Subject: Desktop robot arm kit for schools

We sell build-it-yourself kits to schools and hobbyists. We now want a six-servo desktop robot arm with five joints and a gripper, driven from a wireless gamepad or a PC. We expect to sell 3,000 a year.

The arm must pick up 100 g at 280 mm in front of its turning axis. Lifts out there are short, but within 170 mm a pupil may hold the load for minutes. The gripper takes anything from a playing card to a 45 mm cube, without squeezing the cube out, and each jaw presses with 10 N.

It stands loose on a bench. It may not tip forwards at any reach, nor in any direction with the load within 140 mm of the axis. For wider work, the owner must be able to fix it to a board from above. The base has to fit a 320 x 180 mm tray, and the arm must stand upright under a shelf at 520 mm. The whole kit should weigh no more than 1.5 kg. Use is indoors, dry, at 10 to 35 °C.

Please use the servo we already buy: case 40 x 20 x 40.5 mm, 60 g, ear holes on 49 x 10 mm, 25-tooth 5.9 mm spline, 180° travel, 1.67 N m stall at its 7.4 V limit. Power is our two-cell pack, 7.4 V and 8.4 V when full, on a two-way plug rated at 3 A. The gamepad receiver measures 38 x 41 x 10 mm. The control board should also run our walking kits, with up to 24 servos.

Our cost must stay under €120 without battery and gamepad, and the servos take nearly half of that. We are a small kit maker: a new tool must pay for itself within a year, and our packers only press in small hardware and solder. The buyer does the rest with screwdrivers, pliers and a small spanner.

## Design

**What the shoulder has to carry**

A full pack gives 8.4 V, but the servos bear 7.4 V. Two silicon diodes in series drop about 1.4 V, which leaves 7.0 V on a full pack and 6.0 V on a nominal one. Stall torque at 6 V is 1.67 × 6/7.4 = 1.35 N m. No lasting torque is published, so I assume half of stall, 0.68 N m.

The links are 106 mm (shoulder to elbow) and 99 mm (elbow to wrist), and the load sits 135 mm beyond the wrist. Stretched level, with estimated masses:

0.05 kg × 53 + 0.115 × 130 + 0.16 × 221 + 0.115 × 290 + 0.1 × 340 mm = 120 kg mm, or 1.18 N m.

| Axis | Needed, arm level | Available at 6 V |
|---|---|---|
| Base | no weight; inertia 0.029 kg m² | 1.35 N m, near full speed in about 0.3 s |
| Shoulder | 1.18 N m | 1.35 stall, 0.68 lasting |
| Elbow | 0.65 N m | 1.35 / 0.68 |
| Wrist pitch | 0.25 N m | 1.35 / 0.68 |
| Wrist roll | under 0.05 N m | 1.35 / 0.68 |

The shoulder sets the link lengths. An extra 50 g of load would bring it to stall.

**Choosing the layout**

| Question | Option | Result |
|---|---|---|
| Shoulder | two servos | 2.7 N m, but a seventh servo breaks into the cost aim |
| | **one servo, short links** | enough for short lifts |
| Elbow drive | servo at the shoulder, with rods | saves 0.06 × 0.1165 × 9.81 = 0.07 N m and adds rods and pivots |
| | **servo on the elbow** | fewest pieces |
| Base | arm on the servo's shaft | 1.2 N m over less than 8 mm of shaft: over 150 N on each small bearing |
| | **separate 75 x 95 x 10 mm ball bearing** | the servo gives torque only |
| Jaws | pivoting, 60 mm long | each leans 22° on a 45 mm cube, which slips out below a friction of 0.40 |
| | **sliding on a rail** | faces stay parallel |

**A base that stays down**

The moving arm and load weigh 0.54 kg, with their centre up to 212 mm ahead of the axis. The rest weighs about 0.75 kg. A round base alone, with feet at 73 mm, would tip. A tongue puts the front feet at 195 mm: 0.54 × 17 = 9 kg mm tips the arm, and the turntable and shoulder alone hold it with 0.48 × 195 = 94.

Backwards, the feet hold at 67 mm. With the moving mass centred as far out as 140 mm, 0.54 × 73 = 39 kg mm stands against 0.75 × 67 = 50. The plate is 285 x 160 mm. All eleven foot screws lie outside the turntable, so longer ones can go through the feet into a board.

**The turntable stack**

Two fixed rings clamp the bearing's outer race and two turning discs the inner one. Four M4 posts lie against the outside of the bearing, and four M3 screws against its bore. Their holes are shifted to back the screws within 0.05 mm, so plain laser-cut holes centre both races.

The servo hangs in a third disc, 16 mm below. Its spline ends 1 mm short of the socket's floor and has no centre screw, so it takes no end load.

**One joint, used three times**

Shoulder, elbow and wrist pitch share one scheme. The servo lies in a bracket, and a U-shaped fork straddles it. One leg is screwed to the horn; the other turns on a 3 x 8 x 4 mm flanged bearing. The fork is 52 mm inside and, with the bearing in its leg, goes over horn and clinch nut with 0.4 mm of play. The bearing's screw then draws it along its seat onto the nut, so no spanner is needed there.

Two forks back to back make the upper arm. An L bracket and a third fork make the forearm. Two servo brackets bolted base to base make the wrist.

**Jaws that slide without locking**

A double crank, 16.5 mm in radius, pulls two 28 mm links. The jaws open to 54 mm. The crank can turn 3.5° past the touch of the tips, and the fingers toe in by 0.4 mm, which is meant to pinch a card.

The link pulls 25 mm behind the rail and 15 mm above it, which tries to cock the slider. Each guide is therefore 26.3 mm long and locks only above a friction of 0.31. At friction μ the jaw presses with F(1 − 3.2μ)/(1 + 3.7μ), where F is the link's pull along the rail. At stall F is 62 N nearly shut and 35 N on a 27 mm object. With grease (μ = 0.15) that gives about 20 N and 12 N.

**Materials and tools**

The four servo brackets and three forks of each kit add up to 12,000 and 9,000 a year, so a progressive die is planned for each. Flat discs and the single L bracket are laser-cut without a tool. All sheet aluminium together weighs about 0.28 kg; in steel it would add 0.54 kg and break the mass limit.

| Piece | Material | Process and what it asks |
|---|---|---|
| Base plate | acrylic, 4.5 mm | laser; rounded inner corners |
| Servo disc, fixed rings, turning discs | aluminium 5052-H32, 1.9 mm | laser, anodised |
| Servo bracket, U bracket | 5052-H32, 1.9 mm | stamped; 1.9 mm inner bend radius; fork seats reamed in line |
| L bracket | 5052-H32, 1.9 mm | laser, one bend |
| Horn | aluminium 6061-T6 | turned; a groove lets the spline broach run out |
| Gripper frame, fingers | ABS | moulded, 0.6° draft or more on the walls, slides for cross holes |
| Sliders | acetal | moulded, guide broached straight |
| Links | acetal | moulded |
| Crank | PA6-GF30 | moulded with its spline |
| Pivot bushes | brass C360 | turned in one chucking |
| Control board | FR4 | etched, reflowed |

Servos, bearings, spacers, screws, rectifier, fuse, switches and connectors are bought.

**Power and leads**

The board is 55 x 64 mm with places for 28 servos. Each place has signal, supply and ground pins, for a signal pin alone would leave its servo unfed. A USB-C socket for the PC, 9 mm wide, opens at the front edge, in the 15 mm between power switch and supply terminals. The board stands on 15 mm pillars, with the receiver taped to the plate beneath it. A bridge rectifier supplies the two diodes, and a resettable fuse sits in the supply lead, on the rectifier's leg. Two long slots in the plate take pillars and rectifier, so their position along the tongue stays adjustable.

The power switch and the battery plug lie under the arm. The kit therefore holds a 600 mm battery lead with a 10 A rocker switch 500 mm from the plug. Laid out to the side, this switch lies over 500 mm from the axis, and the arm reaches 374 mm at most.

The servo leads gather in a 480 mm spiral wrap that hangs beside the arm and is tied to no link. The farthest pose needs about 465 mm, to be tested.

**Building and repairing it**

Our packers press in the clinch nuts and solder the board, supply lead and battery lead. The buyer centres the servos under power, builds the turntable and fits its servo last: the spline finds the horn, then the ears are screwed down where they lie. The turntable then goes onto the plate, which already has its feet, and electronics, arm from shoulder to wrist, gripper and leads follow. Changing the base servo means taking the plate off its posts; the next four sit in open brackets, and the gripper's hangs under its frame.

**Check against the brief**

- 100 g at 280 mm in front: met by calculation for torque (at most 1.18 N m, against 1.35 at stall on a nominal pack), missed for the plug's current until the shoulder's spring is worked out; the load point reaches 330 mm, for short spells only, and until then without the load.
- Minutes of holding within 170 mm: partly missed, the rest to be tested. The moving mass must stay centred within 0.68/(0.54 × 9.81) = 128 mm of the shoulder, which most poses there do. For the others a spring must carry part of the arm; its strength has to be worked out.
- Card to 45 mm cube: opening met, 54 mm; pinching a card to be tested. Cube not squeezed out: met, for toe-in and play in the guide lean each face by about 1° at most, which a friction of 0.02 holds.
- 10 N per jaw: about 12 N at the weakest point by calculation, at stall and greased; a dry rail falls below 10 N. To be tested. For minutes, half of stall leaves 6 N, so after five seconds, or sooner if all servos together draw 2.8 A, the board sets the crank's target angle back until the servo draws half its current. From then on the 10 N are missed at the weakest point; is 6 N enough for you?
- No tipping forwards: met by calculation. Within 140 mm all round: met by calculation while arm and load together are centred within 140 mm of the axis; other poses are to be tested. Stretched sideways or backwards it tips and must be screwed down. The board works out from the joint angles where arm and load are centred, and refuses those poses until one of its two jumpers is moved over to mark it as fixed.
- Fixing from above: met, through the feet, with longer M3 screws into threaded inserts in the board.
- Tray: met, 285 x 160 mm in 320 x 180. Shelf: met, about 460 mm with the jaws open, under 520.
- Mass: met for what is drawn, an estimated 1.2 kg of the 1.5 allowed. The battery lead, spring, cover and heat sink come on top and must stay within the other 0.3 kg.
- 24 servos: missed for now. There are 28 places with all three pins, but the current that 24 servos draw, and that the board bears, has to be worked out.
- Gamepad and PC: to be tested. The receiver has its own nine-pin header, and the PC its USB-C socket.
- 10 to 35 °C: not met at the rectifier; otherwise to be tested.
- Cost: not costed. One servo per joint, shared brackets and laser-cut flat parts serve it, but all pieces and the packing must be priced against the €120 before release.
- Tools paid back within a year: not shown. The price of the two dies and six moulds has to be set against what each saves in a year over making its piece without a tool.
- Buyer's tools: screwdrivers, pliers and a small spanner should do, for what the packers leave is screwed, pushed, plugged or taped together; a first build must confirm it.

Weak spots that remain:

- There are no brakes, so the arm sinks when switched off. The switch in the battery lead can be thrown from beyond the arm's reach, but the shoulder's spring must slow the fall, though the forearm still sinks at the elbow; how fast is to be tested. The board refuses tipping poses only under power: an arm that isn't screwed down can tip as it sinks sideways or backwards. This stays open: the spring must also keep the unpowered upper arm from dropping outward, and whether it can has to be worked out before release.
- Over the tongue the gripper picks at a slant; it points straight down only over the round end.
- Full reach with the load would draw an estimated 3.4 A, above the plug's 3 A. The board therefore measures the servos' current. At 2.8 A, which makes 2.9 A at the plug with the board's own 0.1 A, it first eases the grip, for a gripper at stall takes 2 × 6/7.4 = 1.6 A. If that isn't enough, it slows the arm and then turns it back to the last pose that drew less. The shoulder's spring must take enough load off its servo to keep the lift at 280 mm below that.
- In lasting work the rectifier may reach about 100 °C and the acrylic below it about 90 °C, despite a nylon washer. This needs testing first. There acrylic softens and fingers burn: the rectifier needs a cover and a heat sink off the plate, its size to be worked out. Away from that heat the fuse would hold up to 5 A, above the plug's 3 A, so it must be chosen anew.

The model below doesn't have the battery lead with its switch, the rectifier's cover and cooling, the new fuse or the shoulder's spring yet; these, the current for 24 servos, the pricing of pieces, packing and tools, and a test of the board's limits on current, grip and poses hold up its release.

design.py (build123d, millimetres) builds the pieces and their assembly, and ends with product, the parts list, where each made piece names the folder of its shop programs. Its other words: bodies: what moves as one, the first standing still; joins: how the copies of a body hold; joints: a tree, each at 0 in the pose drawn; holds_by: the pair that keeps a setting, or hand, or load; stops: copies that meet at the end of a range; loops: pins that close a linkage; cables: drawn only; order: each copy with the way it comes from, and how far; show: about six seconds of the product at work; yearly: how many are made in a year; spec: the ratings, loads, sizes and flows of such a product; drives: what moves each axis; tools: tool points with their payload. Part 1 of 2:

FILE: design.py
"""Six-servo desktop arm on a bearing turntable, with a sliding-jaw gripper and its controller."""
import math
from collections import defaultdict, namedtuple

from build123d import *


# ---------------------------------------------------------------- pose, degrees
BASE_TURN, UPPER_ARM_RISE, FOREARM_RISE, WRIST_RISE, HAND_ROLL, CRANK_ANGLE = -3, 101, 8, 3, -3, 14

# ---------------------------------------------------------------- screws and nuts
PAN_HEAD = {2: (4, 1.6), 3: (5.6, 2.4), 4: (8, 3.1)}  # ISO 7045: head across, high
SMALL_HEAD = (7, 2.6)  # JIS B 1111, M4: on the servos' ears
LOW_HEAD = (6, 0.8)  # M3: sunk in the crank, under the links
NUT = {2: (4, 1.6), 3: (5.5, 2.4), 4: (7, 3.2)}  # ISO 4032: across flats, high
PITCH = {2: 0.4, 3: 0.5, 4: 0.7}
M2_HOLE, M3_HOLE, M4_HOLE = 2.2, 3.2, 4.4
LEAD_IN = 0.3

# ---------------------------------------------------------------- base
PLATE_T, PLATE_R, PLATE_END, TONGUE_W, PLATE_CORNER = 4.5, 80, 205, 120, 5
PLATE_HOLE, OVAL_AT, OVAL_L, OVAL_W = 42, 50, 20, 10
SLOT_FROM, SLOT_TO, SLOT_Y = 78, 184, 27
FOOT_H, FOOT_CIRCLE_R, FOOT_X, FOOT_Y = 8, 73, (113, 195), 51.5
PLATE_TOP = FOOT_H + PLATE_T

# ---------------------------------------------------------------- sheet parts
T = 1.9  # 2 mm sheet is stocked as 1.9
BEND_R = T  # the least radius that 5052 bears
CORNER_R = BEND_R + T
HORN_CIRCLE, PILOT_HOLE = 14, 7.5  # the standard horn pattern: four M3 round a centre hole

# ---------------------------------------------------------------- standard-size servo and 25-tooth horn
SERVO_L, SERVO_W, SERVO_H, SERVO_OFFSET = 40, 20, 40.5, 10.5  # offset: shaft to the middle of the case
SERVO_SEAMS, SERVO_SHOULDER, SERVO_LABEL = (10, 25), 37, 39
LABEL_X, LABEL_SIZE = 19.5, (11, 16, 0.2)  # the shallow field that takes the label
EAR_Z, EAR_T, EAR_SPAN, EAR_W, EAR_PITCH = 26.5, 2.5, 55, 18.5, (49, 10)
EAR_TOP = EAR_Z + EAR_T
GROMMET_Z, GROMMET_L = 7, 2.5
GEAR_Z, GEAR_D, GEAR_T = 32.5, 15, 3  # the output gear, shut in under the gear cover
SPLINE_D, SPLINE_ROOT, SPLINE_TEETH, SPLINE_TOP, SPLINE_GRIP = 5.9, 5.3, 25, 44.5, 3.5
SPLINE_PLAY, SPLINE_MOUTH = 0.04, 6.3
HORN_D, HORN_T, HORN_HUB, HORN_WEB, HORN_CHAMFER = 20, 3, 9, 1.4, 0.3
RELIEF_D, RELIEF_W = 7, 0.9  # the groove in which the broach ends and sheds its chips
HORN_FACE = SPLINE_TOP + HORN_WEB
HORN_H = HORN_WEB + SPLINE_GRIP

# ---------------------------------------------------------------- turntable
DISC_D, RING_BORE, TURNING_D = 120, 89, 80
BEARING_BORE, BEARING_D, BEARING_W = 75, 95, 10  # 6815: it fills the room between clamp screws and posts
CLAMP_R, POST_R = (BEARING_BORE - 3) / 2, (BEARING_D + 4) / 2  # four M3 screws lie against the inner race, and four M4 posts against the outer
CENTRING_PLAY = 0.05  # between each of these screws and the edge of its hole that backs it
SPACER_H = 16  # the base servo's spline ends 1 mm under the floor of its socket, and carries no end load
SERVO_DISC_Z = 49.3  # the posts end 1 mm above the table
LOWER_RING_Z = SERVO_DISC_Z + T + SPACER_H
UPPER_RING_Z = LOWER_RING_Z + T + BEARING_W
TABLE_TOP = UPPER_RING_Z + T

# ---------------------------------------------------------------- brackets
U_INSIDE, U_W, U_REACH, U_LEG_HOLES, U_WEB_HOLES = 52, 24, 53, (18, 36), 18  # reach: axis to the back of the web
IDLER_BORE, IDLER_D, IDLER_W, IDLER_FLANGE, IDLER_FLANGE_T = 3, 8, 4, 9.5, 0.9  # F693ZZ
CLINCH_D, CLINCH_H, CLINCH_HOLE, CLINCH_SHANK = 6.3, 1.5, 4.2, 0.9  # M3 clinch nut: it carries the idler clear of the wall
IDLER_SEAT = IDLER_D - 0.01
AXIS_H, BRACKET_TOP, BRACKET_L, BRACKET_DEPTH = 14.5, 12, 58, 37  # the servo's axis stands AXIS_H over the underside
IDLER_FLOAT = 0.4  # the fork goes over horn and nut with this play; the screw then draws the idler along its seat onto the nut
IDLER_Y = U_INSIDE / 2 - IDLER_FLANGE_T - IDLER_FLOAT
WALL_Y, WALL_L = IDLER_Y - CLINCH_H, 42
SERVO_Y = HORN_FACE - U_INSIDE / 2  # the servo's lid
TAB_Y, TAB_W, TAB_RELIEF = SERVO_Y - EAR_Z, 8.5, 1.8
LEDGE_Y, LEDGE_HOLES_Y = 16.5, (1.5, 10.5)
TONGUE_CORNER, LEDGE_CORNER, FLANGE_CORNER = 4, 2, 3
FOREARM_L, L_W = 99, 25
L_FACE = FOREARM_L - U_REACH
PATTERN_X = 2 * SERVO_OFFSET  # the second horn pattern of a servo bracket

# ---------------------------------------------------------------- gripper: x from the roll horn toward the tips
DRAFT, MOULD_R = 0.6, 0.7
FLANGE_D, FLANGE_T, HORN_SCREW_ROOM = 21, 3, (6, 2.5)
FRAME_BACK, FRAME_R, FRAME_HALF, FRAME_WEB, RIM_W, RIM_H = 1.5, 43.5, 52, 2.4, 2.4, 7
RAIL_X, RAIL_T, RAIL_H = 50.5, 2.5, 14
RAIL_MIDDLE = RAIL_X + RAIL_T / 2
RAIL_ROOT_R = FRAME_WEB / 2  # between web and rail, inside the sliders' hooks
SLIDE_PLAY, SLIDE_HEAD_PLAY = 0.1, 0.15  # on each face and on each edge of the rail, which is greased with silicone grease
DRIVER_NOTCH = 6  # in the rail, in line with the flange's screws
FRAME_HOLE, FRAME_HOLE_D, FRAME_PIN, FRAME_PIN_D, FRAME_BOSS_D, FRAME_BOSS_H = (25.5, 31.5), 11, (43, 40.5), 2.5, 7, 4.2
CRANK_X, CRANK_R, CRANK_T, CRANK_EYE, CRANK_HUB, CRANK_WEB = 26.5, 16.5, 2.4, 7, 10, 1.2
CRANK_SINK_D, CRANK_SINK = LOW_HEAD[0] + 0.4, LOW_HEAD[1] + 0.1
CRANK_H = SPLINE_GRIP + CRANK_WEB + CRANK_SINK
GRIP_SERVO_Z = -FRAME_BOSS_H - EAR_TOP
CRANK_TOP = GRIP_SERVO_Z + SPLINE_TOP + CRANK_WEB + CRANK_SINK
LINK_L, LINK_T, LINK_W, LINK_BOW, LINK_HOLE = 28, 3, 8, 4, 4.7
BUSH_D, BUSH_L, BUSH_FLANGE, BUSH_FLANGE_T = LINK_HOLE - 0.2, 3.2, 5.5, 0.5
PIVOT_T, PIVOT_HOLE = 4, 3.6  # the tails and the crank's eyes
SPIGOT_D, SPIGOT_L = PIVOT_HOLE - 0.05, PIVOT_T - 0.05  # the bush reaches through to its nut
JAW_H, SLIDER_W, SLIDER_BACK, TAIL_W, TAIL_ROOT_R, HOOK_Z = 20, 20, 46.5, 10, 1, 4
NUT_SLOT_X, NUT_PLAY, JAW_SCREW_PITCH = 57, 0.2, 11
CORING_PITCH, CORING_H, CORING_DEPTH, BACK_CORING = 12.6, 3.6, 6.4, (6.5, 1.6)
FINGER_X, FINGER_L, FINGER_ROOT, FINGER_TIP, FINGER_WALL, FINGER_FLOOR = 62, 38, 27, 4, 2.6, 4.3
TOE_IN = 0.4  # the heel stands back by what the jaw yields in its guide, so that the tips pinch first
NOTCH_X, NOTCH_W, NOTCH_DEPTH = (10, 26), 8, 2.4
FINGER_HOLE, FINGER_HOLE_D, FINGER_PIN, FINGER_PIN_D = (12, 12.5), 11.5, (24, 8), 2.8
PIN_TO_FACE = FINGER_ROOT - SLIDER_W / 2
SLEEVE_END, SLEEVE_WALL = PIN_TO_FACE - 0.7, 2.5  # the guide runs on toward the other jaw, or the link would cock it
EJECTOR_D, EJECTOR_DEPTH, SLIDER_EJECTORS = 2.6, 0.1, [(58.5, -6), (58.5, 6.5), (48.5, -7)]
CRANK_OPEN = -79  # the jaws open 54 mm, well short of the dead centre
CRANK_SQUEEZE = 3.5  # past the touch of the fingertips: it takes up the play in pivots and guides

# ---------------------------------------------------------------- controller and supply
BOARD_X, BOARD_L, BOARD_W, BOARD_T, BOARD_CORNER, PILLAR_PITCH, PILLAR_H = 102.5, 55, 64, 1.6, 4, 45, 15
BOARD_Z = PLATE_TOP + PILLAR_H
PIN_PITCH, PIN_W, PIN_HOLE, HEADER_H, PIN_UP, PIN_DOWN = 2.54, 0.64, 1, 2.5, 6, 3  # 0.1 inch pin headers
ARM_ROW_X, ARM_ROW_Y = -19.7, 5.5 * PIN_PITCH  # signal rows of the two six-way banks beside the turntable
SIDE_ROW_X, SIDE_ROW_Y = (-3.2, 8.2), 24.4  # signal rows of the four-way banks
PLUG_H, JUMPER_H = 14, 6
TERMINAL_AT, TERMINAL_PITCH = (23.2, -14.8), 5
Switch = namedtuple("Switch", "at size pitch leg knob knob_h travel")
SWITCHES = {"Power switch": Switch((22.8, 14.2), (6.7, 12.7, 6.4), 4.7, 1.2, 4, 7, 2.2), "Mode switch": Switch((13.3, -1.5), (4, 8.6, 5), 2, 0.6, 1.8, 4.5, 2)}
JUMPER_AT, CAN_AT = (13.8, 11.5), [(-9.7, -14.5), (3.3, -14.5)]
BUZZER_AT, BUZZER_D, BUZZER_H, BUZZER_PITCH = (-3.5, 0), 9, 5.5, 4
USB_AT, USB_SIZE, USB_PEGS, USB_PEG_D = (24.2, 0.3), (7.3, 8.9, 3.2), (4.2, 8.6), 0.6  # for the PC: between the power switch and the terminals
RECTIFIER_X, RECTIFIER_SIZE, RECTIFIER_LEGS = 143.5, (30, 20, 4.6), (-12.5, -2.5, 5, 12.5)
RECTIFIER_LEG_END, RECTIFIER_LEG_T = -13, 0.7
WASHER_D, WASHER_T = 7, 0.5  # keeps the warm rectifier off the acrylic
FUSE_SIZE, FUSE_TAB, FUSE_LAP = (5, 12, 1), (3, 6, 0.2), 2  # the fuse lies in the sleeve; only the end of its nickel tab is lapped onto the rectifier's hot leg
RECEIVER_X, RECEIVER_SIZE = 96, (38, 41, 10)

UP = (Align.CENTER, Align.CENTER, Align.MIN)
DOWN = (Align.CENTER, Align.CENTER, Align.MAX)


def ring_of(radius, start=0, count=4, step=90, centre=(0, 0)):
    """Points at even steps on a circle."""
    turns = [math.radians(start + k * step) for k in range(count)]
    return [(centre[0] + radius * math.cos(a), centre[1] + radius * math.sin(a)) for a in turns]


def horn_holes(centre=(0, 0), start=0):
    return ring_of(HORN_CIRCLE / 2, start, centre=centre)


def spline_points(play=0.0):
    """The outline of the 25-tooth servo spline."""
    step = 360 / SPLINE_TEETH
    tips, roots = (ring_of(d / 2 + play / 2, a, SPLINE_TEETH, step) for d, a in ((SPLINE_D, 0), (SPLINE_ROOT, step / 2)))
    return [p for pair in zip(tips, roots) for p in pair]


def jaw_pin_y(crank_angle):
    """How far each jaw's pivot stands from the middle of the gripper."""
    a = math.radians(crank_angle)
    return math.sqrt(LINK_L**2 - (CRANK_R * math.cos(a)) ** 2) - CRANK_R * math.sin(a)


def centring_holes(radius, d, hole, side, start=0):
    """Four holes, shifted outward (side 1) or inward, so that their edges hold the screws on their circle."""
    return ring_of(radius + side * ((hole - d) / 2 - CENTRING_PLAY), start)


POSTS, POST_HOLES = ring_of(POST_R), centring_holes(POST_R, 4, M4_HOLE, -1)
FEET = ring_of(FOOT_CIRCLE_R, 45, 7, 45) + [(x, s * FOOT_Y) for x in FOOT_X for s in (-1, 1)]
CLAMPS, CLAMP_HOLES = ring_of(CLAMP_R, 45), centring_holes(CLAMP_R, 3, M3_HOLE, 1, 45)
EAR_HOLES = [(SERVO_OFFSET + i * EAR_PITCH[0] / 2, k * EAR_PITCH[1] / 2) for i in (-1, 1) for k in (-1, 1)]
LEDGE_HOLES = [(SERVO_OFFSET + i * EAR_PITCH[0] / 2, y) for i in (-1, 1) for y in LEDGE_HOLES_Y]
PILLARS = [(i * PILLAR_PITCH / 2, k * SLOT_Y) for i in (-1, 1) for k in (-1, 1)]


def pin_grid(centre, columns, rows, pitch=PIN_PITCH):
    return [(centre[0] + (i - (columns - 1) / 2) * pitch, centre[1] + (k - (rows - 1) / 2) * pitch) for k in range(rows) for i in range(columns)]


# In each bank the supply and ground pins lie outside the signal row.
ARM_BANKS = [(ARM_ROW_X - PIN_PITCH, s * ARM_ROW_Y) for s in (-1, 1)]
SIDE_BANKS = [(x, s * (SIDE_ROW_Y + PIN_PITCH)) for s in (-1, 1) for x in SIDE_ROW_X]
GAMEPAD_AT = (ARM_ROW_X - PIN_PITCH, 0)
HEADER_PINS = [p for at in ARM_BANKS for p in pin_grid(at, 3, 6)] + [p for at in SIDE_BANKS for p in pin_grid(at, 4, 3)] + pin_grid(GAMEPAD_AT, 3, 3) + pin_grid(JUMPER_AT, 2, 3)


# ================================================================ made pieces
def make_base_plate():
    with BuildPart() as plate:
        with BuildSketch() as outline:
            Circle(PLATE_R)
            Rectangle(PLATE_END, TONGUE_W, align=(Align.MIN, Align.CENTER))
            fillet(outline.vertices().group_by(Axis.X)[-1], PLATE_CORNER)
            fillet(outline.vertices().filter_by(lambda v: 0 < v.X < PLATE_R and abs(v.Y) > 1), PLATE_CORNER)
            Circle(PLATE_HOLE / 2, mode=Mode.SUBTRACT)
            with PolarLocations(OVAL_AT, 4, 45):
                Ellipse(OVAL_L / 2, OVAL_W / 2, mode=Mode.SUBTRACT)
            with Locations(*[((SLOT_FROM + SLOT_TO) / 2, s * SLOT_Y) for s in (-1, 1)]):
                SlotOverall(SLOT_TO - SLOT_FROM, M3_HOLE, mode=Mode.SUBTRACT)
        extrude(amount=PLATE_T)
        with Locations(*POSTS):
            Hole(M4_HOLE / 2)
        with Locations(*FEET):
            Hole(M3_HOLE / 2)
    return plate.part


def make_servo_disc():
    with BuildPart() as disc:
        with BuildSketch():
            Circle(DISC_D / 2)
            with Locations((SERVO_OFFSET, 0)):  # window for the servo's head and the ribs on its ears
                RectangleRounded(SERVO_L + 0.8, SERVO_W + 0.8, 1, mode=Mode.SUBTRACT)
                SlotOverall(EAR_SPAN, 2, mode=Mode.SUBTRACT)
        extrude(amount=T)
        with Locations(*POST_HOLES):
            Hole(M4_HOLE / 2)
        with Locations(*EAR_HOLES):
            Hole(CLINCH_HOLE / 2)
    return disc.part


def make_fixed_ring():
    with BuildPart() as ring:
        with BuildSketch():
            Circle(DISC_D / 2)
            Circle(RING_BORE / 2, mode=Mode.SUBTRACT)
        extrude(amount=T)
        with Locations(*POST_HOLES):
            Hole(M4_HOLE / 2)
    return ring.part


def make_turning_disc():
    """One disc serves above the bearing, for the shoulder, and below it, for the horn."""
    with BuildPart() as disc:
        Cylinder(TURNING_D / 2, T, align=UP)
        Hole(PILOT_HOLE / 2)
        with Locations(*CLAMP_HOLES, *centring_holes(HORN_CIRCLE / 2, 3, M3_HOLE, 1), *[(x - SERVO_OFFSET, y) for x, y in LEDGE_HOLES]):
            Hole(M3_HOLE / 2)
    return disc.part


def make_servo_bracket():
    """The servo's axis is Y; its ears lie on the two tabs, and the back wall carries the idler."""
    floor, tongue = -AXIS_H, BRACKET_L - 2 * (TAB_W + TAB_RELIEF)
    tab_x = [SERVO_OFFSET + s * (BRACKET_L - TAB_W) / 2 for s in (-1, 1)]
    root_y, front_y = TAB_Y + CORNER_R, WALL_Y - BRACKET_DEPTH
    with BuildPart() as bracket:
        with BuildSketch(Plane.XY.offset(floor)) as base:
            with Locations((SERVO_OFFSET, root_y)):
                Rectangle(BRACKET_L, LEDGE_Y - root_y, align=(Align.CENTER, Align.MIN))
                Rectangle(WALL_L, WALL_Y - CORNER_R - root_y, align=(Align.CENTER, Align.MIN))
                Rectangle(tongue, root_y - front_y, align=(Align.CENTER, Align.MAX))
            fillet(base.vertices().group_by(Axis.Y)[0], TONGUE_CORNER)
            fillet(base.vertices().filter_by(lambda v: abs(v.Y - LEDGE_Y) < 0.01), LEDGE_CORNER)
            with Locations(*[(SERVO_OFFSET + s * (tongue + TAB_RELIEF) / 2, root_y) for s in (-1, 1)]):
                Circle(TAB_RELIEF / 2, mode=Mode.SUBTRACT)
        extrude(amount=T)
        for x, width, y, way in [(SERVO_OFFSET, WALL_L, WALL_Y, -1)] + [(x, TAB_W, TAB_Y, 1) for x in tab_x]:
            with BuildSketch(Plane.YZ.offset(x)):
                with Locations((y + way * CORNER_R, floor + CORNER_R)):
                    Circle(CORNER_R)
                    Circle(BEND_R, mode=Mode.SUBTRACT)
                    Rectangle(CORNER_R, CORNER_R, align=(Align.MAX if way > 0 else Align.MIN, Align.MAX), mode=Mode.INTERSECT)
                with Locations((y + way * T / 2, floor + CORNER_R)):
                    Rectangle(T, BRACKET_TOP - floor - CORNER_R, align=(Align.CENTER, Align.MIN))
            extrude(amount=width / 2, both=True)
        fillet(bracket.edges().filter_by(Axis.Y).group_by(Axis.Z)[-1], FLANGE_CORNER)
        with BuildSketch(Plane.XZ.offset(-WALL_Y)):
            Circle(CLINCH_HOLE / 2)
            with Locations(*horn_holes(), (PATTERN_X, 0), *horn_holes((PATTERN_X, 0))):
                Circle(M3_HOLE / 2)
        extrude(amount=T, mode=Mode.SUBTRACT)
        with BuildSketch(Plane.XZ.offset(-TAB_Y - T)):
            with Locations(*EAR_HOLES):
                Circle(M4_HOLE / 2)
        extrude(amount=T, mode=Mode.SUBTRACT)
        with BuildSketch(Plane.XY.offset(floor)):
            with Locations((0, 0), (SERVO_OFFSET, 0), (PATTERN_X, 0)):
                Circle(PILOT_HOLE / 2)
            with Locations(*horn_holes((0, 0), 45), *horn_holes((PATTERN_X, 0), 45), *LEDGE_HOLES):
                Circle(M3_HOLE / 2)
        extrude(amount=T, mode=Mode.SUBTRACT)
    return bracket.part


def make_u_bracket():
    """The joint's axis is Y, and the legs run along X to the web."""
    with BuildPart() as bracket:
        with BuildSketch() as section:
            with Locations((U_REACH, 0)):
                RectangleRounded(2 * U_REACH, U_INSIDE + 2 * T, CORNER_R, align=(Align.MAX, Align.CENTER))
            with Locations((U_REACH - T, 0)):
                RectangleRounded(3 * U_REACH, U_INSIDE, BEND_R, align=(Align.MAX, Align.CENTER), mode=Mode.SUBTRACT)
        extrude(amount=U_W / 2, both=True)
        with BuildSketch(Plane.XZ):
            Circle(U_W / 2)
            Rectangle(U_REACH, U_W, align=(Align.MIN, Align.CENTER))
            Circle(IDLER_SEAT / 2, mode=Mode.SUBTRACT)  # reamed seat of the idler bearing
            with Locations(*horn_holes(), *[(x, 0) for x in U_LEG_HOLES]):
                Circle(M3_HOLE / 2, mode=Mode.SUBTRACT)
        extrude(amount=U_INSIDE, both=True, mode=Mode.INTERSECT)
        seats = bracket.edges().filter_by(GeomType.CIRCLE).filter_by(lambda e: abs(e.radius - IDLER_SEAT / 2) < 0.01)
        chamfer(seats.filter_by(lambda e: abs(e.arc_center.Y) < (U_INSIDE + T) / 2), LEAD_IN)
        with BuildSketch(Plane.YZ.offset(U_REACH)):
            Circle(PILOT_HOLE / 2)
            with Locations(*horn_holes(), (U_WEB_HOLES, 0), (-U_WEB_HOLES, 0)):
                Circle(M3_HOLE / 2)
        extrude(amount=-T, mode=Mode.SUBTRACT)
    return bracket.part


def make_l_bracket():
    """In the elbow's coordinates: the foot lies under the servo bracket, the upright behind the forearm's web."""
    floor = -AXIS_H - T
    with BuildPart() as bracket:
        with BuildSketch(Plane.XZ):
            with Locations((L_FACE, floor)):
                RectangleRounded(100, 100, CORNER_R, align=(Align.MAX, Align.MIN))
            with Locations((L_FACE - T, floor + T)):
                RectangleRounded(120, 120, BEND_R, align=(Align.MAX, Align.MIN), mode=Mode.SUBTRACT)
        extrude(amount=L_W / 2, both=True)
        with BuildSketch(Plane.XY):
            with Locations((PATTERN_X, 0)):
                Circle(L_W / 2)
                Rectangle(L_FACE, L_W, align=(Align.MIN, Align.CENTER))
                Circle(PILOT_HOLE / 2, mode=Mode.SUBTRACT)
            with Locations(*horn_holes((PATTERN_X, 0), 45)):
                Circle(M3_HOLE / 2, mode=Mode.SUBTRACT)
        extrude(amount=L_W, both=True, mode=Mode.INTERSECT)
        with BuildSketch(Plane.YZ):
            Circle(L_W / 2)
            Rectangle(L_W, L_W, align=(Align.CENTER, Align.MAX))
            Circle(PILOT_HOLE / 2, mode=Mode.SUBTRACT)
            with Locations(*horn_holes()):
                Circle(M3_HOLE / 2, mode=Mode.SUBTRACT)
        extrude(amount=L_FACE, mode=Mode.INTERSECT)
    return bracket.part


def spline_socket(mouth):
    """The room for the standard 25-tooth, 5.9 mm servo spline, with its lead-in; it opens downward at that height."""
    with BuildPart(mode=Mode.PRIVATE) as socket:
        with BuildSketch(Plane.XY.offset(mouth)):
            Polygon(*spline_points(SPLINE_PLAY), align=None)
        extrude(amount=SPLINE_GRIP)
        with Locations((0, 0, mouth)):
            Cone(SPLINE_MOUTH / 2, SPLINE_MOUTH / 2 - 1, 1, align=UP)
    return socket.part


def make_horn():
    """Its outer face is z = 0; the socket fits the standard 25-tooth, 5.9 mm servo spline."""
    with BuildPart() as horn:
        Cylinder(HORN_D / 2, HORN_T, align=DOWN)
        Cylinder(HORN_HUB / 2, HORN_H, align=DOWN)
        chamfer(horn.edges().filter_by(GeomType.CIRCLE).filter_by(lambda e: e.radius > HORN_HUB / 2 + 1 or e.center().Z < -HORN_H + 0.01), HORN_CHAMFER)
        add(spline_socket(-HORN_H), mode=Mode.SUBTRACT)
        with Locations((0, 0, -HORN_WEB)):
            Cylinder(RELIEF_D / 2, RELIEF_W, align=DOWN, mode=Mode.SUBTRACT)
        Hole(M3_HOLE / 2)
        with Locations(*horn_holes()):
            Hole(3 / 2)  # M3
    return horn.part


def frame_outline(inset):
    """The gripper's half-round plate, up to the middle of its rail."""
    with BuildSketch() as outline:
        with Locations((FRAME_BACK + inset, 0)):
            RectangleRounded(3 * FRAME_R, 2 * (FRAME_HALF - inset), FRAME_R - inset, align=(Align.MIN, Align.CENTER))
        Rectangle(RAIL_MIDDLE, 3 * FRAME_HALF, align=(Align.MIN, Align.CENTER), mode=Mode.INTERSECT)
    return outline.sketch


def make_gripper_frame():
    ear_holes = [(CRANK_X + y, x) for x, y in EAR_HOLES]
    with BuildPart() as frame:
        extrude(frame_outline(0.3), amount=RIM_H / 2, both=True, taper=2 * DRAFT)
        for side in (1, -1):
            with BuildPart(mode=Mode.SUBTRACT) as tray:
                extrude(frame_outline(0.3 + RIM_W).moved(Pos(0, 0, side * FRAME_WEB / 2)), amount=RIM_H, dir=(0, 0, side), taper=-2 * DRAFT * side)
                fillet(tray.faces().sort_by(Axis.Z)[0 if side > 0 else -1].edges().filter_by(lambda e: e.center().X < RAIL_X), MOULD_R)
        with BuildPart() as rail:
            with BuildSketch():
                with Locations((RAIL_MIDDLE, 0)):
                    Rectangle(RAIL_T, 2 * FRAME_HALF)
            extrude(amount=RAIL_H / 2, both=True, taper=DRAFT)
            with Locations((RAIL_X, 0)):  # the web's edge, from rim to rim
                Box(3 * RAIL_ROOT_R, 2 * FRAME_HALF - RIM_W, FRAME_WEB)
            roots = rail.edges().filter_by(lambda e: e.length > FRAME_HALF and abs(e.center().Z) < FRAME_WEB)
            fillet(roots.filter_by_position(Axis.X, RAIL_X, RAIL_MIDDLE), RAIL_ROOT_R)
        with BuildSketch(Plane.YZ.offset(RAIL_X)):
            with GridLocations(0, HORN_CIRCLE, 1, 2):
                Circle(DRIVER_NOTCH / 2)
        extrude(amount=RAIL_T, mode=Mode.SUBTRACT)
        with BuildPart() as flange:
            with BuildSketch(Plane.YZ):
                Circle(FLANGE_D / 2)
            extrude(amount=FLANGE_T + 0.1)
            fillet(flange.edges().sort_by(Axis.X)[-1], 1)
            with BuildSketch():
                Rectangle(2 * FLANGE_T, 2 * FLANGE_D)
            extrude(amount=FLANGE_D, both=True, taper=DRAFT, mode=Mode.INTERSECT)
        with BuildSketch():  # the servo's ears stand on these bosses
            with Locations(*ear_holes):
                Circle(FRAME_BOSS_D / 2)
        extrude(amount=-FRAME_BOSS_H, taper=2 * DRAFT)
        with BuildSketch():
            with Locations((CRANK_X, SERVO_OFFSET)):
                RectangleRounded(SERVO_W + 0.6, SERVO_L + 0.6, 1)
            with Locations((FRAME_HOLE[0], -FRAME_HOLE[1])):
                Circle(FRAME_HOLE_D / 2)
            with Locations((FRAME_PIN[0], -FRAME_PIN[1]), FRAME_PIN):
                Circle(FRAME_PIN_D / 2)
        extrude(amount=RIM_H, both=True, mode=Mode.SUBTRACT)
        with BuildSketch():
            with Locations(*ear_holes):
                Circle(M3_HOLE / 2)
        extrude(amount=RIM_H, both=True, taper=-2 * DRAFT, mode=Mode.SUBTRACT)
        with BuildSketch(Plane.YZ):
            with Locations((0, HORN_CIRCLE / 2), (0, -HORN_CIRCLE / 2)):
                Circle(M3_HOLE / 2)
        extrude(amount=FLANGE_T, mode=Mode.SUBTRACT)
        with BuildSketch(Plane.YZ):  # room for the head of the horn's centre screw
            Circle(HORN_SCREW_ROOM[0] / 2)
        extrude(amount=HORN_SCREW_ROOM[1], mode=Mode.SUBTRACT)
    return frame.part


def slider_coring():
    """Two pockets behind the finger keep the slider's walls even."""
    with BuildPart(mode=Mode.PRIVATE) as coring:
        with BuildSketch(Plane.YZ.offset(FINGER_X)):
            with GridLocations(0, CORING_PITCH, 1, 2):
                RectangleRounded(SLIDER_W - 4, CORING_H, 1)
        extrude(amount=-CORING_DEPTH, taper=2 * DRAFT)
    return coring.part


def guide_section(stock=0):
    """The slider's guide about the middle of the rail: it follows the rail's draft."""
    wide, high = RAIL_T / 2 + SLIDE_PLAY - stock, RAIL_H / 2 + SLIDE_HEAD_PLAY - stock
    edge = wide - high * math.tan(math.radians(DRAFT))
    return [(-wide, 0), (-edge, -high), (edge, -high), (wide, 0), (edge, high), (-edge, high)]


def make_slider(stock=0):
    """The right one, in the gripper's coordinates, with its pivot at y = 0. It is moulded along Y, with stock and draft in the guide, which is then broached straight."""
    half, under, tail_end = JAW_H / 2, CRANK_TOP - PIVOT_T, CRANK_X - TAIL_W / 2
    with BuildPart() as slider:
        with BuildSketch(Plane.XZ):
            with BuildLine():
                ramp = TangentArc((SLIDER_BACK + 3, CRANK_TOP), (FINGER_X - 1, half), tangent=(1, 0))
                Polyline(ramp @ 1, (FINGER_X, half), (FINGER_X, -half), (SLIDER_BACK, -half), (SLIDER_BACK, under),
                         (tail_end - 1, under), (tail_end - 1, CRANK_TOP), ramp @ 0)
            make_face()
        extrude(amount=SLIDER_W / 2, both=True, taper=DRAFT)
        with BuildSketch() as plan:
            with Locations((SLIDER_BACK, 0)):
                Rectangle(FINGER_X, SLIDER_W + 2 * TAIL_ROOT_R, align=(Align.MIN, Align.CENTER))
            with Locations((CRANK_X, 0)):
                Circle(TAIL_W / 2)
                Rectangle(FINGER_X, TAIL_W, align=(Align.MIN, Align.CENTER))
            fillet(plan.vertices().filter_by(lambda v: abs(v.X - SLIDER_BACK) < 0.01 and abs(v.Y) < TAIL_W / 2 + 0.01), TAIL_ROOT_R)
        extrude(amount=JAW_H, both=True, mode=Mode.INTERSECT)
        with BuildSketch(Plane.XZ):
            with Locations((RAIL_MIDDLE, 0)):
                RectangleRounded(RAIL_T + 2 * SLEEVE_WALL, RAIL_H + 2 * SLEEVE_WALL, SLEEVE_WALL / 2)
        extrude(amount=-SLEEVE_END, taper=DRAFT)
        with BuildSketch(Plane.XZ):
            with Locations((RAIL_MIDDLE, 0)):
                Polygon(*guide_section(stock), align=None)
        extrude(amount=FINGER_ROOT, both=True, taper=-DRAFT if stock else 0, mode=Mode.SUBTRACT)
        with BuildSketch(Plane.XZ):  # the hooks clear the frame's rim
            with Locations((RAIL_MIDDLE, 0)):
                Rectangle(RAIL_T + RIM_H, 2 * HOOK_Z, align=(Align.MAX, Align.CENTER))
        extrude(amount=FINGER_ROOT, both=True, taper=-DRAFT, mode=Mode.SUBTRACT)
        with BuildPart(mode=Mode.SUBTRACT):
            with BuildSketch(Plane.XZ.offset(JAW_SCREW_PITCH / 2 - 3.3)):
                with Locations((NUT_SLOT_X + NUT[3][1] / 2, 0)):  # slots that take the finger's nuts
                    Rectangle(NUT[3][1] + NUT_PLAY, NUT[3][0] + NUT_PLAY)
                with Locations((RAIL_X + 1, half + 0.6)):  # the back over the rail is cored out
                    SlotOverall(*BACK_CORING)
            extrude(amount=SLIDER_W, taper=-DRAFT)
            mirror(about=Plane.XZ)
        with BuildSketch(Plane.YZ.offset(FINGER_X)):
            with GridLocations(JAW_SCREW_PITCH, 0, 2, 1):
                Circle(M3_HOLE / 2)
        extrude(amount=NUT_SLOT_X - 0.8 - FINGER_X, mode=Mode.SUBTRACT)
        add(slider_coring(), mode=Mode.SUBTRACT)
        with BuildSketch(Plane.XZ.offset(SLIDER_W / 2)):  # the ejectors' seats
            with Locations(*SLIDER_EJECTORS):
                Circle(EJECTOR_D / 2)
        extrude(amount=-EJECTOR_DEPTH, mode=Mode.SUBTRACT)
        with Locations((CRANK_X, 0, CRANK_TOP)):
            Hole(PIVOT_HOLE / 2, PIVOT_T)
    return slider.part


def make_left_slider(stock=0):
    with BuildPart() as slider:
        add(make_slider(stock))
        mirror(about=Plane.XZ, mode=Mode.REPLACE)
    return slider.part


def finger_hollow():
    with BuildPart(mode=Mode.PRIVATE) as hollow:
        with BuildSketch(Plane.XZ.offset(-FINGER_ROOT)):
            with Locations((FINGER_WALL, 0)):
                Rectangle(FINGER_L, JAW_H - 2 * FINGER_WALL + 0.4, align=(Align.MIN, Align.CENTER))
        extrude(amount=FINGER_ROOT - FINGER_FLOOR, taper=DRAFT)
        fillet(hollow.edges().filter_by(lambda e: e.center().Y < FINGER_ROOT - 1 and e.center().X < FINGER_L), MOULD_R)
    return hollow.part


def make_finger():
    """Its root is x = 0, and its tip grips at y = 0; it is hollow from the slanted side."""
    with BuildPart() as finger:
        with BuildSketch():
            Polygon((0, TOE_IN), (FINGER_L, 0), (FINGER_L, FINGER_TIP), (FINGER_WALL, FINGER_ROOT), (0, FINGER_ROOT), align=None)
            with Locations(*[(x, 0) for x in NOTCH_X]):
                Rectangle(NOTCH_W, 2 * NOTCH_DEPTH, mode=Mode.SUBTRACT)
            with Locations(FINGER_HOLE):
                Circle(FINGER_HOLE_D / 2, mode=Mode.SUBTRACT)
        extrude(amount=JAW_H / 2, both=True, taper=DRAFT)
        with Locations(FINGER_PIN):
            Hole(FINGER_PIN_D / 2)
        add(finger_hollow(), mode=Mode.SUBTRACT)
        with BuildSketch(Plane.XZ):
            with Locations(*[(x, 0) for x in NOTCH_X]):
                Circle(FINGER_PIN_D / 2)
        extrude(amount=-FINGER_FLOOR, mode=Mode.SUBTRACT)
        with BuildSketch(Plane.YZ):
            with Locations(*[(PIN_TO_FACE + s * JAW_SCREW_PITCH / 2, 0) for s in (-1, 1)]):
                Circle(M3_HOLE / 2)
        extrude(amount=2 * FINGER_WALL, mode=Mode.SUBTRACT)
    return finger.part


def make_crank():
    """Its top is z = 0; the centre screw lies sunk, for the links pass over it."""
    with BuildPart() as crank:
        with BuildSketch():
            Circle(CRANK_HUB / 2 + 1)
            SlotCenterToCenter(2 * CRANK_R, CRANK_EYE)
        extrude(amount=-CRANK_T)
        with BuildSketch(Plane.XY.offset(-CRANK_T)):
            Circle(CRANK_HUB / 2)
        extrude(amount=CRANK_T - CRANK_H, taper=2 * DRAFT)
        fillet(crank.faces().filter_by(Plane.XY).sort_by(Axis.Z)[1].inner_wires()[0].edges(), MOULD_R)
        with BuildSketch(Plane.XY.offset(-CRANK_T)):
            with GridLocations(2 * CRANK_R, 0, 2, 1):
                Circle(CRANK_EYE / 2 - 0.1)
        extrude(amount=CRANK_T - PIVOT_T, taper=2 * DRAFT)
        add(spline_socket(-CRANK_H), mode=Mode.SUBTRACT)
        CounterBoreHole(M3_HOLE / 2, CRANK_SINK_D / 2, CRANK_SINK)
        with GridLocations(2 * CRANK_R, 0, 2, 1):
            Hole(PIVOT_HOLE / 2)
    return crank.part


def make_link():
    with BuildPart() as link:
        bow = Edge.make_three_point_arc((0, 0), (LINK_L / 2, LINK_BOW), (LINK_L, 0))
        with BuildSketch():
            SlotArc(bow, LINK_W)
        extrude(amount=LINK_T, taper=2 * DRAFT)
        with Locations((0, 0, LINK_T), (LINK_L, 0, LINK_T)):
            CounterSinkHole(LINK_HOLE / 2, LINK_HOLE / 2 + LEAD_IN / 2, counter_sink_angle=60)
        with Locations(*[bow @ u + Vector(0, 0, LINK_T) for u in (0.18, 0.82)]):  # the ejectors' seats
            Cylinder(EJECTOR_D / 2, EJECTOR_DEPTH, align=DOWN, mode=Mode.SUBTRACT)
    return link.part


def make_pivot_bush():
    """The link turns on it; its spigot stands in the tail or the crank, and takes the link's pull off the screw."""
    bore, top = M2_HOLE / 2, BUSH_L + BUSH_FLANGE_T
    with BuildPart() as bush:
        with BuildSketch(Plane.XZ):
            Polygon((bore, -SPIGOT_L), (SPIGOT_D / 2 - LEAD_IN / 2, -SPIGOT_L), (SPIGOT_D / 2, LEAD_IN - SPIGOT_L), (SPIGOT_D / 2, 0), (BUSH_D / 2, 0),
                    (BUSH_D / 2, BUSH_L), (BUSH_FLANGE / 2, BUSH_L), (BUSH_FLANGE / 2, top), (bore, top), align=None)
        revolve(axis=Axis.Z)
    return bush.part


def make_controller():
    with BuildPart() as board:
        with BuildSketch():
            RectangleRounded(BOARD_L, BOARD_W, BOARD_CORNER)
        extrude(amount=BOARD_T)
        with Locations(*PILLARS):
            Hole(M3_HOLE / 2)
        with Locations(*HEADER_PINS, *pin_grid(BUZZER_AT, 2, 1, BUZZER_PITCH)):
            Hole(PIN_HOLE / 2)
        with Locations(USB_AT):
            with GridLocations(*USB_PEGS, 2, 2):
                Hole(PIN_HOLE / 2)
        for switch in SWITCHES.values():
            with Locations(*pin_grid(switch.at, 1, 3, switch.pitch)):
                Hole(switch.leg / 2 + 0.1)
    return board.part


# ================================================================ bought pieces
def make_servo():
    """The case stands on its lid, with the shaft on Z."""
    end = SERVO_OFFSET - SERVO_L / 2
    with BuildPart() as case:
        with BuildSketch():
            with Locations((SERVO_OFFSET, 0)):
                RectangleRounded(SERVO_L, SERVO_W, 1.2)
        extrude(amount=SERVO_SHOULDER)
        chamfer(case.edges().group_by(Axis.Z)[0], 0.5)
        for z in SERVO_SEAMS:
            with BuildSketch(Plane.XY.offset(z)):
                with Locations((SERVO_OFFSET, 0)):
                    Rectangle(SERVO_L + 1, SERVO_W + 1)
                    RectangleRounded(SERVO_L - 0.4, SERVO_W - 0.4, 1, mode=Mode.SUBTRACT)
            extrude(amount=0.25, mode=Mode.SUBTRACT)
        with BuildPart():  # the crown of the gear cover: round about the shaft, with a step down to the label
            with BuildSketch(Plane.XZ):
                Polygon((end, SERVO_SHOULDER), (SERVO_OFFSET + SERVO_L / 2 - 2, SERVO_SHOULDER), (SERVO_OFFSET + SERVO_L / 2 - 4.5, SERVO_LABEL),
                        (SERVO_OFFSET + 2, SERVO_LABEL), (SERVO_OFFSET + 1.5, SERVO_LABEL + 0.5), (end, SERVO_LABEL + 0.5), align=None)
            extrude(amount=SERVO_W / 2, both=True)
            with BuildSketch(Plane.XY.offset(SERVO_SHOULDER)):
                Circle(SERVO_W / 2 - 0.8)
                Rectangle(SERVO_L, SERVO_W - 1.6, align=(Align.MIN, Align.CENTER))
            extrude(amount=SERVO_H - SERVO_SHOULDER, taper=15, mode=Mode.INTERSECT)
        with Locations((LABEL_X, 0, SERVO_LABEL)):
            Box(*LABEL_SIZE, align=DOWN, mode=Mode.SUBTRACT)
        with BuildSketch(Plane.XY.offset(SERVO_LABEL)):
            Circle(6.5)
        extrude(amount=SERVO_H - SERVO_LABEL, taper=15)
        with BuildSketch(Plane.XY.offset(EAR_Z)):
            with Locations((SERVO_OFFSET, 0)):
                RectangleRounded(EAR_SPAN, EAR_W, 1.5)
            with Locations(*EAR_HOLES):
                Circle(M4_HOLE / 2, mode=Mode.SUBTRACT)
            with Locations(*[(x + math.copysign(2, x), y) for x, y in EAR_HOLES]):
                Rectangle(4, 2.4, mode=Mode.SUBTRACT)
        extrude(amount=EAR_T)
        with BuildSketch(Plane.XZ):
            with Locations((SERVO_OFFSET, EAR_TOP)):
                Trapezoid(EAR_SPAN - 1.5, 1.8, 15, align=(Align.CENTER, Align.MIN))
        extrude(amount=0.7, both=True)
        with Locations((end, 0, GROMMET_Z)):
            Box(2 * GROMMET_L, 6.5, 4)
        with Locations((SERVO_OFFSET, 0)):  # the four case screws
            with GridLocations(SERVO_L - 5, SERVO_W - 5, 2, 2):
                Cylinder(1.9, 1.6, align=UP, mode=Mode.SUBTRACT)
                with Locations((0, 0, 0.4)):
                    Cylinder(1.6, 1.2, align=UP)
        with Locations((0, 0, SERVO_H)):
            Hole(3.05, SERVO_H - GEAR_Z)
        with Locations((0, 0, GEAR_Z + GEAR_T / 2)):
            Cylinder(GEAR_D / 2 + 0.5, GEAR_T + 0.1, mode=Mode.SUBTRACT)
    return case.part


def make_servo_output():
    with BuildPart() as shaft:
        with Locations((0, 0, GEAR_Z)):
            Cylinder(GEAR_D / 2, GEAR_T, align=UP)
            Cylinder(3, SERVO_H + 0.2 - GEAR_Z, align=UP)
        with BuildSketch(Plane.XY.offset(SERVO_H + 0.2)):
            Polygon(*spline_points(), align=None)
        extrude(amount=SPLINE_TOP - SERVO_H - 0.2)
        with Locations((0, 0, SPLINE_TOP)):
            Hole(3 / 2, 7)  # M3
    return shaft.part


def make_race(bore, outside, width, shield_d=0.0, flange=0.0):
    """One ring of a ball bearing; an outer ring carries the shields, which lie below its faces."""
    with BuildPart() as race:
        Cylinder(outside / 2, width, align=UP)
        if flange:
            Cylinder(flange / 2, IDLER_FLANGE_T, align=UP)
        Hole(bore / 2)
        chamfer(race.faces().sort_by(Axis.Z)[-1].edges() + race.faces().sort_by(Axis.Z)[0].edges(), 0.03 * width)
        if shield_d:
            with Locations((0, 0, 0), (0, 0, width)):
                Cylinder(shield_d / 2, 0.1 * width, mode=Mode.SUBTRACT)
    return race.part


def make_clinch_nut():
    with BuildPart() as nut:
        Cylinder(CLINCH_D / 2, CLINCH_H, align=UP)
        Cylinder(CLINCH_HOLE / 2, CLINCH_SHANK, align=DOWN)
        Hole(3 / 2)  # M3
    return nut.part

def make_washer():
    with BuildPart() as washer:
        Cylinder(WASHER_D / 2, WASHER_T, align=UP)
        Hole(M3_HOLE / 2)
    return washer.part


def make_fuse():
    """A strap along Y, which lies on its two tabs."""
    with BuildPart() as fuse:
        Box(*FUSE_SIZE, align=UP)
        Box(FUSE_TAB[0], FUSE_SIZE[1] + 2 * FUSE_TAB[1], FUSE_TAB[2], align=UP)
    return fuse.part


def make_screw(d, length, size=None):
    head, high = size or PAN_HEAD[d]
    with BuildPart() as screw:
        with BuildSketch(Plane.XZ):
            with BuildLine():
                dome = ThreePointArc((head / 2, 0.45 * high), (0.43 * head, 0.8 * high), (0.29 * head, high))
                Polyline(dome @ 1, (0, high), (0, -length), (0.39 * d, -length), (d / 2, 0.12 * d - length), (d / 2, 0), (head / 2, 0), dome @ 0)
            make_face()
        revolve(axis=Axis.Z)
        for plane in (Plane.XZ, Plane.YZ):
            with BuildSketch(plane):
                Polygon((-0.28 * head, high), (-0.08 * head, high - 0.3 * head), (0.08 * head, high - 0.3 * head), (0.28 * head, high), align=None)
            extrude(amount=0.12 * d, both=True, mode=Mode.SUBTRACT)
    return screw.part


def make_hexagon(flats, high, bore):
    """A nut, or a spacer that is tapped through."""
    edge = 0.07 * flats
    with BuildPart() as nut:
        with BuildSketch():
            RegularPolygon(flats / 2, 6, major_radius=False)
        extrude(amount=high)
        with BuildSketch(Plane.XZ):
            Polygon((bore / 2, 0), (0.48 * flats, 0), (0.6 * flats, edge), (0.6 * flats, high - edge), (0.48 * flats, high), (bore / 2, high), align=None)
        revolve(axis=Axis.Z, mode=Mode.INTERSECT)
    return nut.part


def make_rectifier():
    """It lies on its back, with the fixing hole on Z and the legs toward -Y."""
    long, wide, high = RECTIFIER_SIZE
    with BuildPart() as bridge:
        with BuildSketch() as body:
            with Locations((0, 1)):
                Rectangle(long, wide)
            chamfer(body.vertices().group_by(Axis.Y)[-1].sort_by(Axis.X)[0], 3)
        extrude(amount=high)
        with Locations((0, 1 - wide / 2, high)):
            Box(long, 8, 2, mode=Mode.SUBTRACT)
        Hole(M3_HOLE / 2)
        with Locations(*[(x, RECTIFIER_LEG_END, high / 2) for x in RECTIFIER_LEGS]):  # cut short
            Box(1, 8, RECTIFIER_LEG_T, align=(Align.CENTER, Align.MIN, Align.CENTER))
    return bridge.part


def make_receiver():
    with BuildPart() as receiver:
        with BuildSketch():
            RectangleRounded(*RECEIVER_SIZE[:2], 2)
        extrude(amount=RECEIVER_SIZE[2])
        fillet(receiver.edges().group_by(Axis.Z)[-1], 1.5)
    return receiver.part


def make_header(columns, rows):
    with BuildPart() as header:
        with BuildSketch() as strip:
            with GridLocations(PIN_PITCH, PIN_PITCH, columns, rows):
                Rectangle(PIN_PITCH - 0.1, PIN_PITCH - 0.1)
            chamfer(strip.vertices(), 0.3)
            Rectangle(columns * PIN_PITCH - 0.7, rows * PIN_PITCH - 0.7)
        extrude(amount=HEADER_H)
        with Locations((0, 0, -PIN_DOWN)):
            with GridLocations(PIN_PITCH, PIN_PITCH, columns, rows):
                Box(PIN_W, PIN_W, PIN_DOWN + HEADER_H + PIN_UP, align=UP)
    return header.part


def make_socket(ways, high):
    """A lead's plug, or a jumper, for 0.1 inch pins: its contacts grip the pins."""
    with BuildPart() as socket:
        Box(ways * PIN_PITCH - 0.1, PIN_PITCH - 0.1, high, align=UP)
        chamfer(socket.edges().filter_by(Axis.Z), 0.2)
        with GridLocations(PIN_PITCH, 0, ways, 1):
            Box(PIN_W - 0.04, PIN_W - 0.04, PIN_UP + 0.5, align=UP, mode=Mode.SUBTRACT)
        with Locations((0, 0, high)):
            with GridLocations(PIN_PITCH, 0, ways, 1):
                Box(1.7, 1.7, 1.5, align=DOWN, mode=Mode.SUBTRACT)
    return socket.part


def make_buzzer():
    with BuildPart() as buzzer:
        Cylinder(BUZZER_D / 2, BUZZER_H, align=UP)
        chamfer(buzzer.edges().group_by(Axis.Z)[-1], 0.3)
        with Locations((0, 0, BUZZER_H)):
            Hole(0.9, 1.5)
        with GridLocations(BUZZER_PITCH, 0, 2, 1):
            Cylinder(0.35, PIN_DOWN, align=DOWN)
    return buzzer.part


def make_switch_case(switch):
    with BuildPart() as case:
        Box(*switch.size, align=UP)
        fillet(case.edges().filter_by(Axis.Y).group_by(Axis.Z)[-1], 0.5)
        with Locations((0, 0, switch.size[2])):
            Box(switch.knob + 0.2, switch.knob + switch.travel, 1, align=DOWN, mode=Mode.SUBTRACT)
        with Locations((0, 0, switch.size[2] - 1)):
            Box(switch.knob + 1.2, switch.knob + switch.travel + 1.4, 2, align=DOWN, mode=Mode.SUBTRACT)
        with GridLocations(0, switch.pitch, 1, 3):
            Cylinder(switch.leg / 2, PIN_DOWN, align=DOWN)
    return case.part


def make_switch_knob(switch):
    with BuildPart() as knob:
        with Locations((0, 0, switch.size[2] - 1.05)):
            Box(switch.knob + 1.1, switch.knob + 1, 1.9, align=DOWN)
            Box(switch.knob, switch.knob, switch.knob_h + 1, align=UP)
        chamfer(knob.edges().group_by(Axis.Z)[-1], switch.knob / 10)
    return knob.part


def make_usb_socket():
    """USB type C: its mouth faces X, and the pegs of its shell stand in the board."""
    long, wide, high = USB_SIZE
    with BuildPart() as socket:
        with BuildSketch(Plane.YZ.offset(-long / 2)):
            with Locations((0, high / 2)):
                RectangleRounded(wide, high, 1.2)
        extrude(amount=long)
        with Locations((0, 0, high / 2)):
            with GridLocations(*USB_PEGS, 2, 2):
                Cylinder(USB_PEG_D / 2, high / 2 + PIN_DOWN, align=DOWN)
        with BuildSketch(Plane.YZ.offset(long / 2)):
            with Locations((0, high / 2)):
                RectangleRounded(wide - 0.6, high - 0.6, 0.9)
                Rectangle(6.7, 0.7, mode=Mode.SUBTRACT)  # the tongue with the contacts
        extrude(amount=1 - long, mode=Mode.SUBTRACT)
    return socket.part


def make_battery_plug():
    """JST SM, two ways: the wires enter at z = 0."""
    with BuildPart() as plug:
        Box(7.5, 5.5, 8, align=UP)
        with Locations((0, 0, 8)):
            Box(9.5, 7, 8, align=UP)
        with Locations((0, 0, 9)):
            Box(7.5, 5, 8, align=UP, mode=Mode.SUBTRACT)
            with GridLocations(2.5, 0, 2, 1):
                Cylinder(0.4, 5.5, align=UP)
        with Locations((0, 0, 14)):
            Box(4, 8, 3, align=UP, mode=Mode.SUBTRACT)
    return plug.part


# ================================================================ where the links stand
TURNTABLE = Pos(0, 0, TABLE_TOP) * Rot(0, 0, BASE_TURN)
SHOULDER = TURNTABLE * Pos(-SERVO_OFFSET, 0, AXIS_H)
UPPER_ARM = SHOULDER * Rot(0, -UPPER_ARM_RISE, 0)
UPPER_END = UPPER_ARM * Pos(2 * U_REACH, 0, 0) * Rot(0, 180, 0)
FOREARM = UPPER_ARM * Pos(2 * U_REACH, 0, 0) * Rot(0, UPPER_ARM_RISE - FOREARM_RISE, 0)
FORE_END = FOREARM * Pos(FOREARM_L, 0, 0) * Rot(0, 180, 0)
WRIST = FOREARM * Pos(FOREARM_L, 0, 0) * Rot(0, FOREARM_RISE - WRIST_RISE, 0)
ROLL_SEAT = WRIST * Pos(PATTERN_X, 0, -2 * AXIS_H) * Rot(0, 0, 90)  # the roll servo's bracket coordinates, upright
HAND = WRIST * Pos(PATTERN_X + U_INSIDE / 2, 0, -2 * AXIS_H) * Rot(HAND_ROLL, 0, 0)

OUT_X, IN_X, OUT_Y, IN_Y, FLIP = Rot(0, 90, 0), Rot(0, -90, 0), Rot(-90, 0, 0), Rot(90, 0, 0), Rot(180, 0, 0)  # turn Z that way
IN_BRACKET = Pos(0, SERVO_Y, 0) * IN_Y
BASE_SERVO = Pos(0, 0, SERVO_DISC_Z - EAR_TOP)
GRIP_SERVO = HAND * Pos(CRANK_X, 0, GRIP_SERVO_Z) * Rot(0, 0, 90)
CRANK = HAND * Pos(CRANK_X, 0, CRANK_TOP) * Rot(0, 0, CRANK_ANGLE)
BOARD = Pos(BOARD_X, 0, BOARD_Z)
RECTIFIER = Pos(RECTIFIER_X, SLOT_Y, PLATE_TOP + WASHER_T)
FUSE_HALF = FUSE_SIZE[1] / 2 + FUSE_TAB[1]
FUSE = RECTIFIER * Pos(RECTIFIER_LEGS[-1], RECTIFIER_LEG_END + FUSE_LAP - FUSE_HALF, (RECTIFIER_SIZE[2] + RECTIFIER_LEG_T) / 2)
BATTERY_PLUG = Pos(153, 13, 35) * Rot(-12, 3, 0)

PLACES, BODIES, CLINCHED = defaultdict(list), defaultdict(list), []


def point(frame, x=0, y=0, z=0):
    return list((frame * Pos(x, y, z)).position)


def way(frame, x=0, y=0, z=0):
    return list(Vector(point(frame, x, y, z)) - frame.position)


def fit(piece, body, *places):
    """Adds copies of a piece to a body, and gives their names."""
    names = [f"{piece}-{len(PLACES[piece]) + k + 1}" for k in range(len(places))]
    PLACES[piece] += places
    BODIES[body] += names
    return names


def put(names, frame=None, x=0, y=0, z=0):
    """A step of the order: the copies come from x, y, z away in that frame."""
    if frame is None:
        return {"put": names}
    move = Vector(way(frame, x, y, z))
    return {"put": names, "from": list(move.normalized()), "travel": move.length}


def steer(names, frame, *moves):
    """A step whose way in has several moves, listed from the place outward."""
    return {"put": names, "path": [way(frame, *move) for move in moves]}


def screws(d, length, body, heads):
    """The step that drives screws, all the same way, to the places of their heads."""
    return put(fit(f"Screw M{d}x{length}", body, *heads), heads[0], z=length + 2)


def nuts(d, body, heads, grip, travel=3, turn=0):
    """The step that runs nuts onto those screws, behind a grip."""
    seats = [head * Pos(0, 0, -grip) * FLIP * Rot(0, 0, turn) for head in heads]
    return put(fit(f"Nut M{d}", body, *seats), seats[0], z=travel)


def bolts(d, length, body, heads, grip, turn=0):
    return [screws(d, length, body, heads), nuts(d, body, heads, grip, length - grip + 0.5, turn)]


def on(frame, points, z=0):
    return [frame * Pos(x, y, z) for x, y in points]


SERVOS, GROMMETS = {}, {}


def servo(joint, body, next_body, place, turn=0):
    """A servo's case on one body and its output on the next."""
    SERVOS[joint] = fit("Servo", body, place) + fit("Servo output", next_body, place * Rot(0, 0, turn))
    GROMMETS[joint] = body, place * Pos(SERVO_OFFSET - SERVO_L / 2 - GROMMET_L, 0, GROMMET_Z)
    return SERVOS[joint]


def seat_servo(joint, body, next_body, seat, turn, opening=1):
    """The steps that lay a servo into its bracket, bolt its ears and put its horn on."""
    place = seat * IN_BRACKET
    steps = [put(servo(joint, body, next_body, place, turn), seat, z=30 * opening)]
    for row in (-opening, opening):  # the pair by the floor first; pliers hold the nuts, for a socket has no room beside the case
        ear_screws, ear_nuts = bolts(4, 8, body, on(place, [p for p in EAR_HOLES if p[1] * row > 0], EAR_TOP), EAR_T + T, 30)
        steps += [ear_screws, steer(ear_nuts["put"], seat, (0, 4.2, 0), (0, 0, 30 * opening))]
    return steps + [put(fit("Horn", next_body, place * Pos(0, 0, HORN_FACE) * Rot(0, 0, turn)), place, z=6)]


def clinch(sheet, body, *places):
    """The step that presses clinch nuts into the copy of that sheet piece which was fitted last."""
    names = fit("Clinch nut", body, *places)
    CLINCHED.extend([name, f"{sheet}-{len(PLACES[sheet])}", "press"] for name in names)
    return put(names, places[0], z=5)


def idler_nut(body, seat):
    """The step that presses the clinch nut into a servo bracket's back wall from outside."""
    return clinch("Servo bracket", body, seat * Pos(0, WALL_Y, 0) * OUT_Y)


def idler(body, u_body, u_frame):
    """The step that presses the flanged bearing into a U bracket from inside."""
    place = u_frame * Pos(0, IDLER_Y, 0) * OUT_Y
    return put(fit("Idler inner ring", body, place) + fit("Idler outer ring", u_body, place), u_frame, y=-6)


def close_joint(body, u_body, u_frame, horn_body):
    """The steps that screw a U bracket to its horn and its idler."""
    face = u_frame * Pos(0, -U_INSIDE / 2, 0) * IN_Y
    return [screws(3, 6, horn_body, [face]), screws(3, 5, u_body, on(face, horn_holes(), T)),
            screws(3, 8, body, [u_frame * Pos(0, IDLER_Y + IDLER_W, 0) * OUT_Y])]


# ================================================================ order of assembly
GROUND = Location()
base_steps = [
    put(fit("Base plate", "base", Pos(0, 0, FOOT_H))),
    screws(3, 12, "base", on(GROUND, FEET, PLATE_TOP)),
    put(fit("Foot", "base", *on(GROUND, FEET)), GROUND, z=-8),
]

shoulder_seat = [
    put(fit("Servo bracket", "turntable", SHOULDER)),
    idler_nut("turntable", SHOULDER),
    put(fit("Turning disc", "turntable", TURNTABLE * Pos(0, 0, -T)), GROUND, z=-10),
    *bolts(3, 8, "turntable", on(SHOULDER, LEDGE_HOLES, T - AXIS_H), 2 * T),
]
servo_seat = [
    put(fit("Servo disc", "base", Pos(0, 0, SERVO_DISC_Z))),
    clinch("Servo disc", "base", *on(GROUND, EAR_HOLES, SERVO_DISC_Z + T)),  # no spanner is needed between the discs
]
UNDER_TABLE, POST_HEADS = TURNTABLE * Pos(0, 0, LOWER_RING_Z - TABLE_TOP), on(GROUND, POSTS, TABLE_TOP)
RACE = Pos(0, 0, LOWER_RING_Z + T)
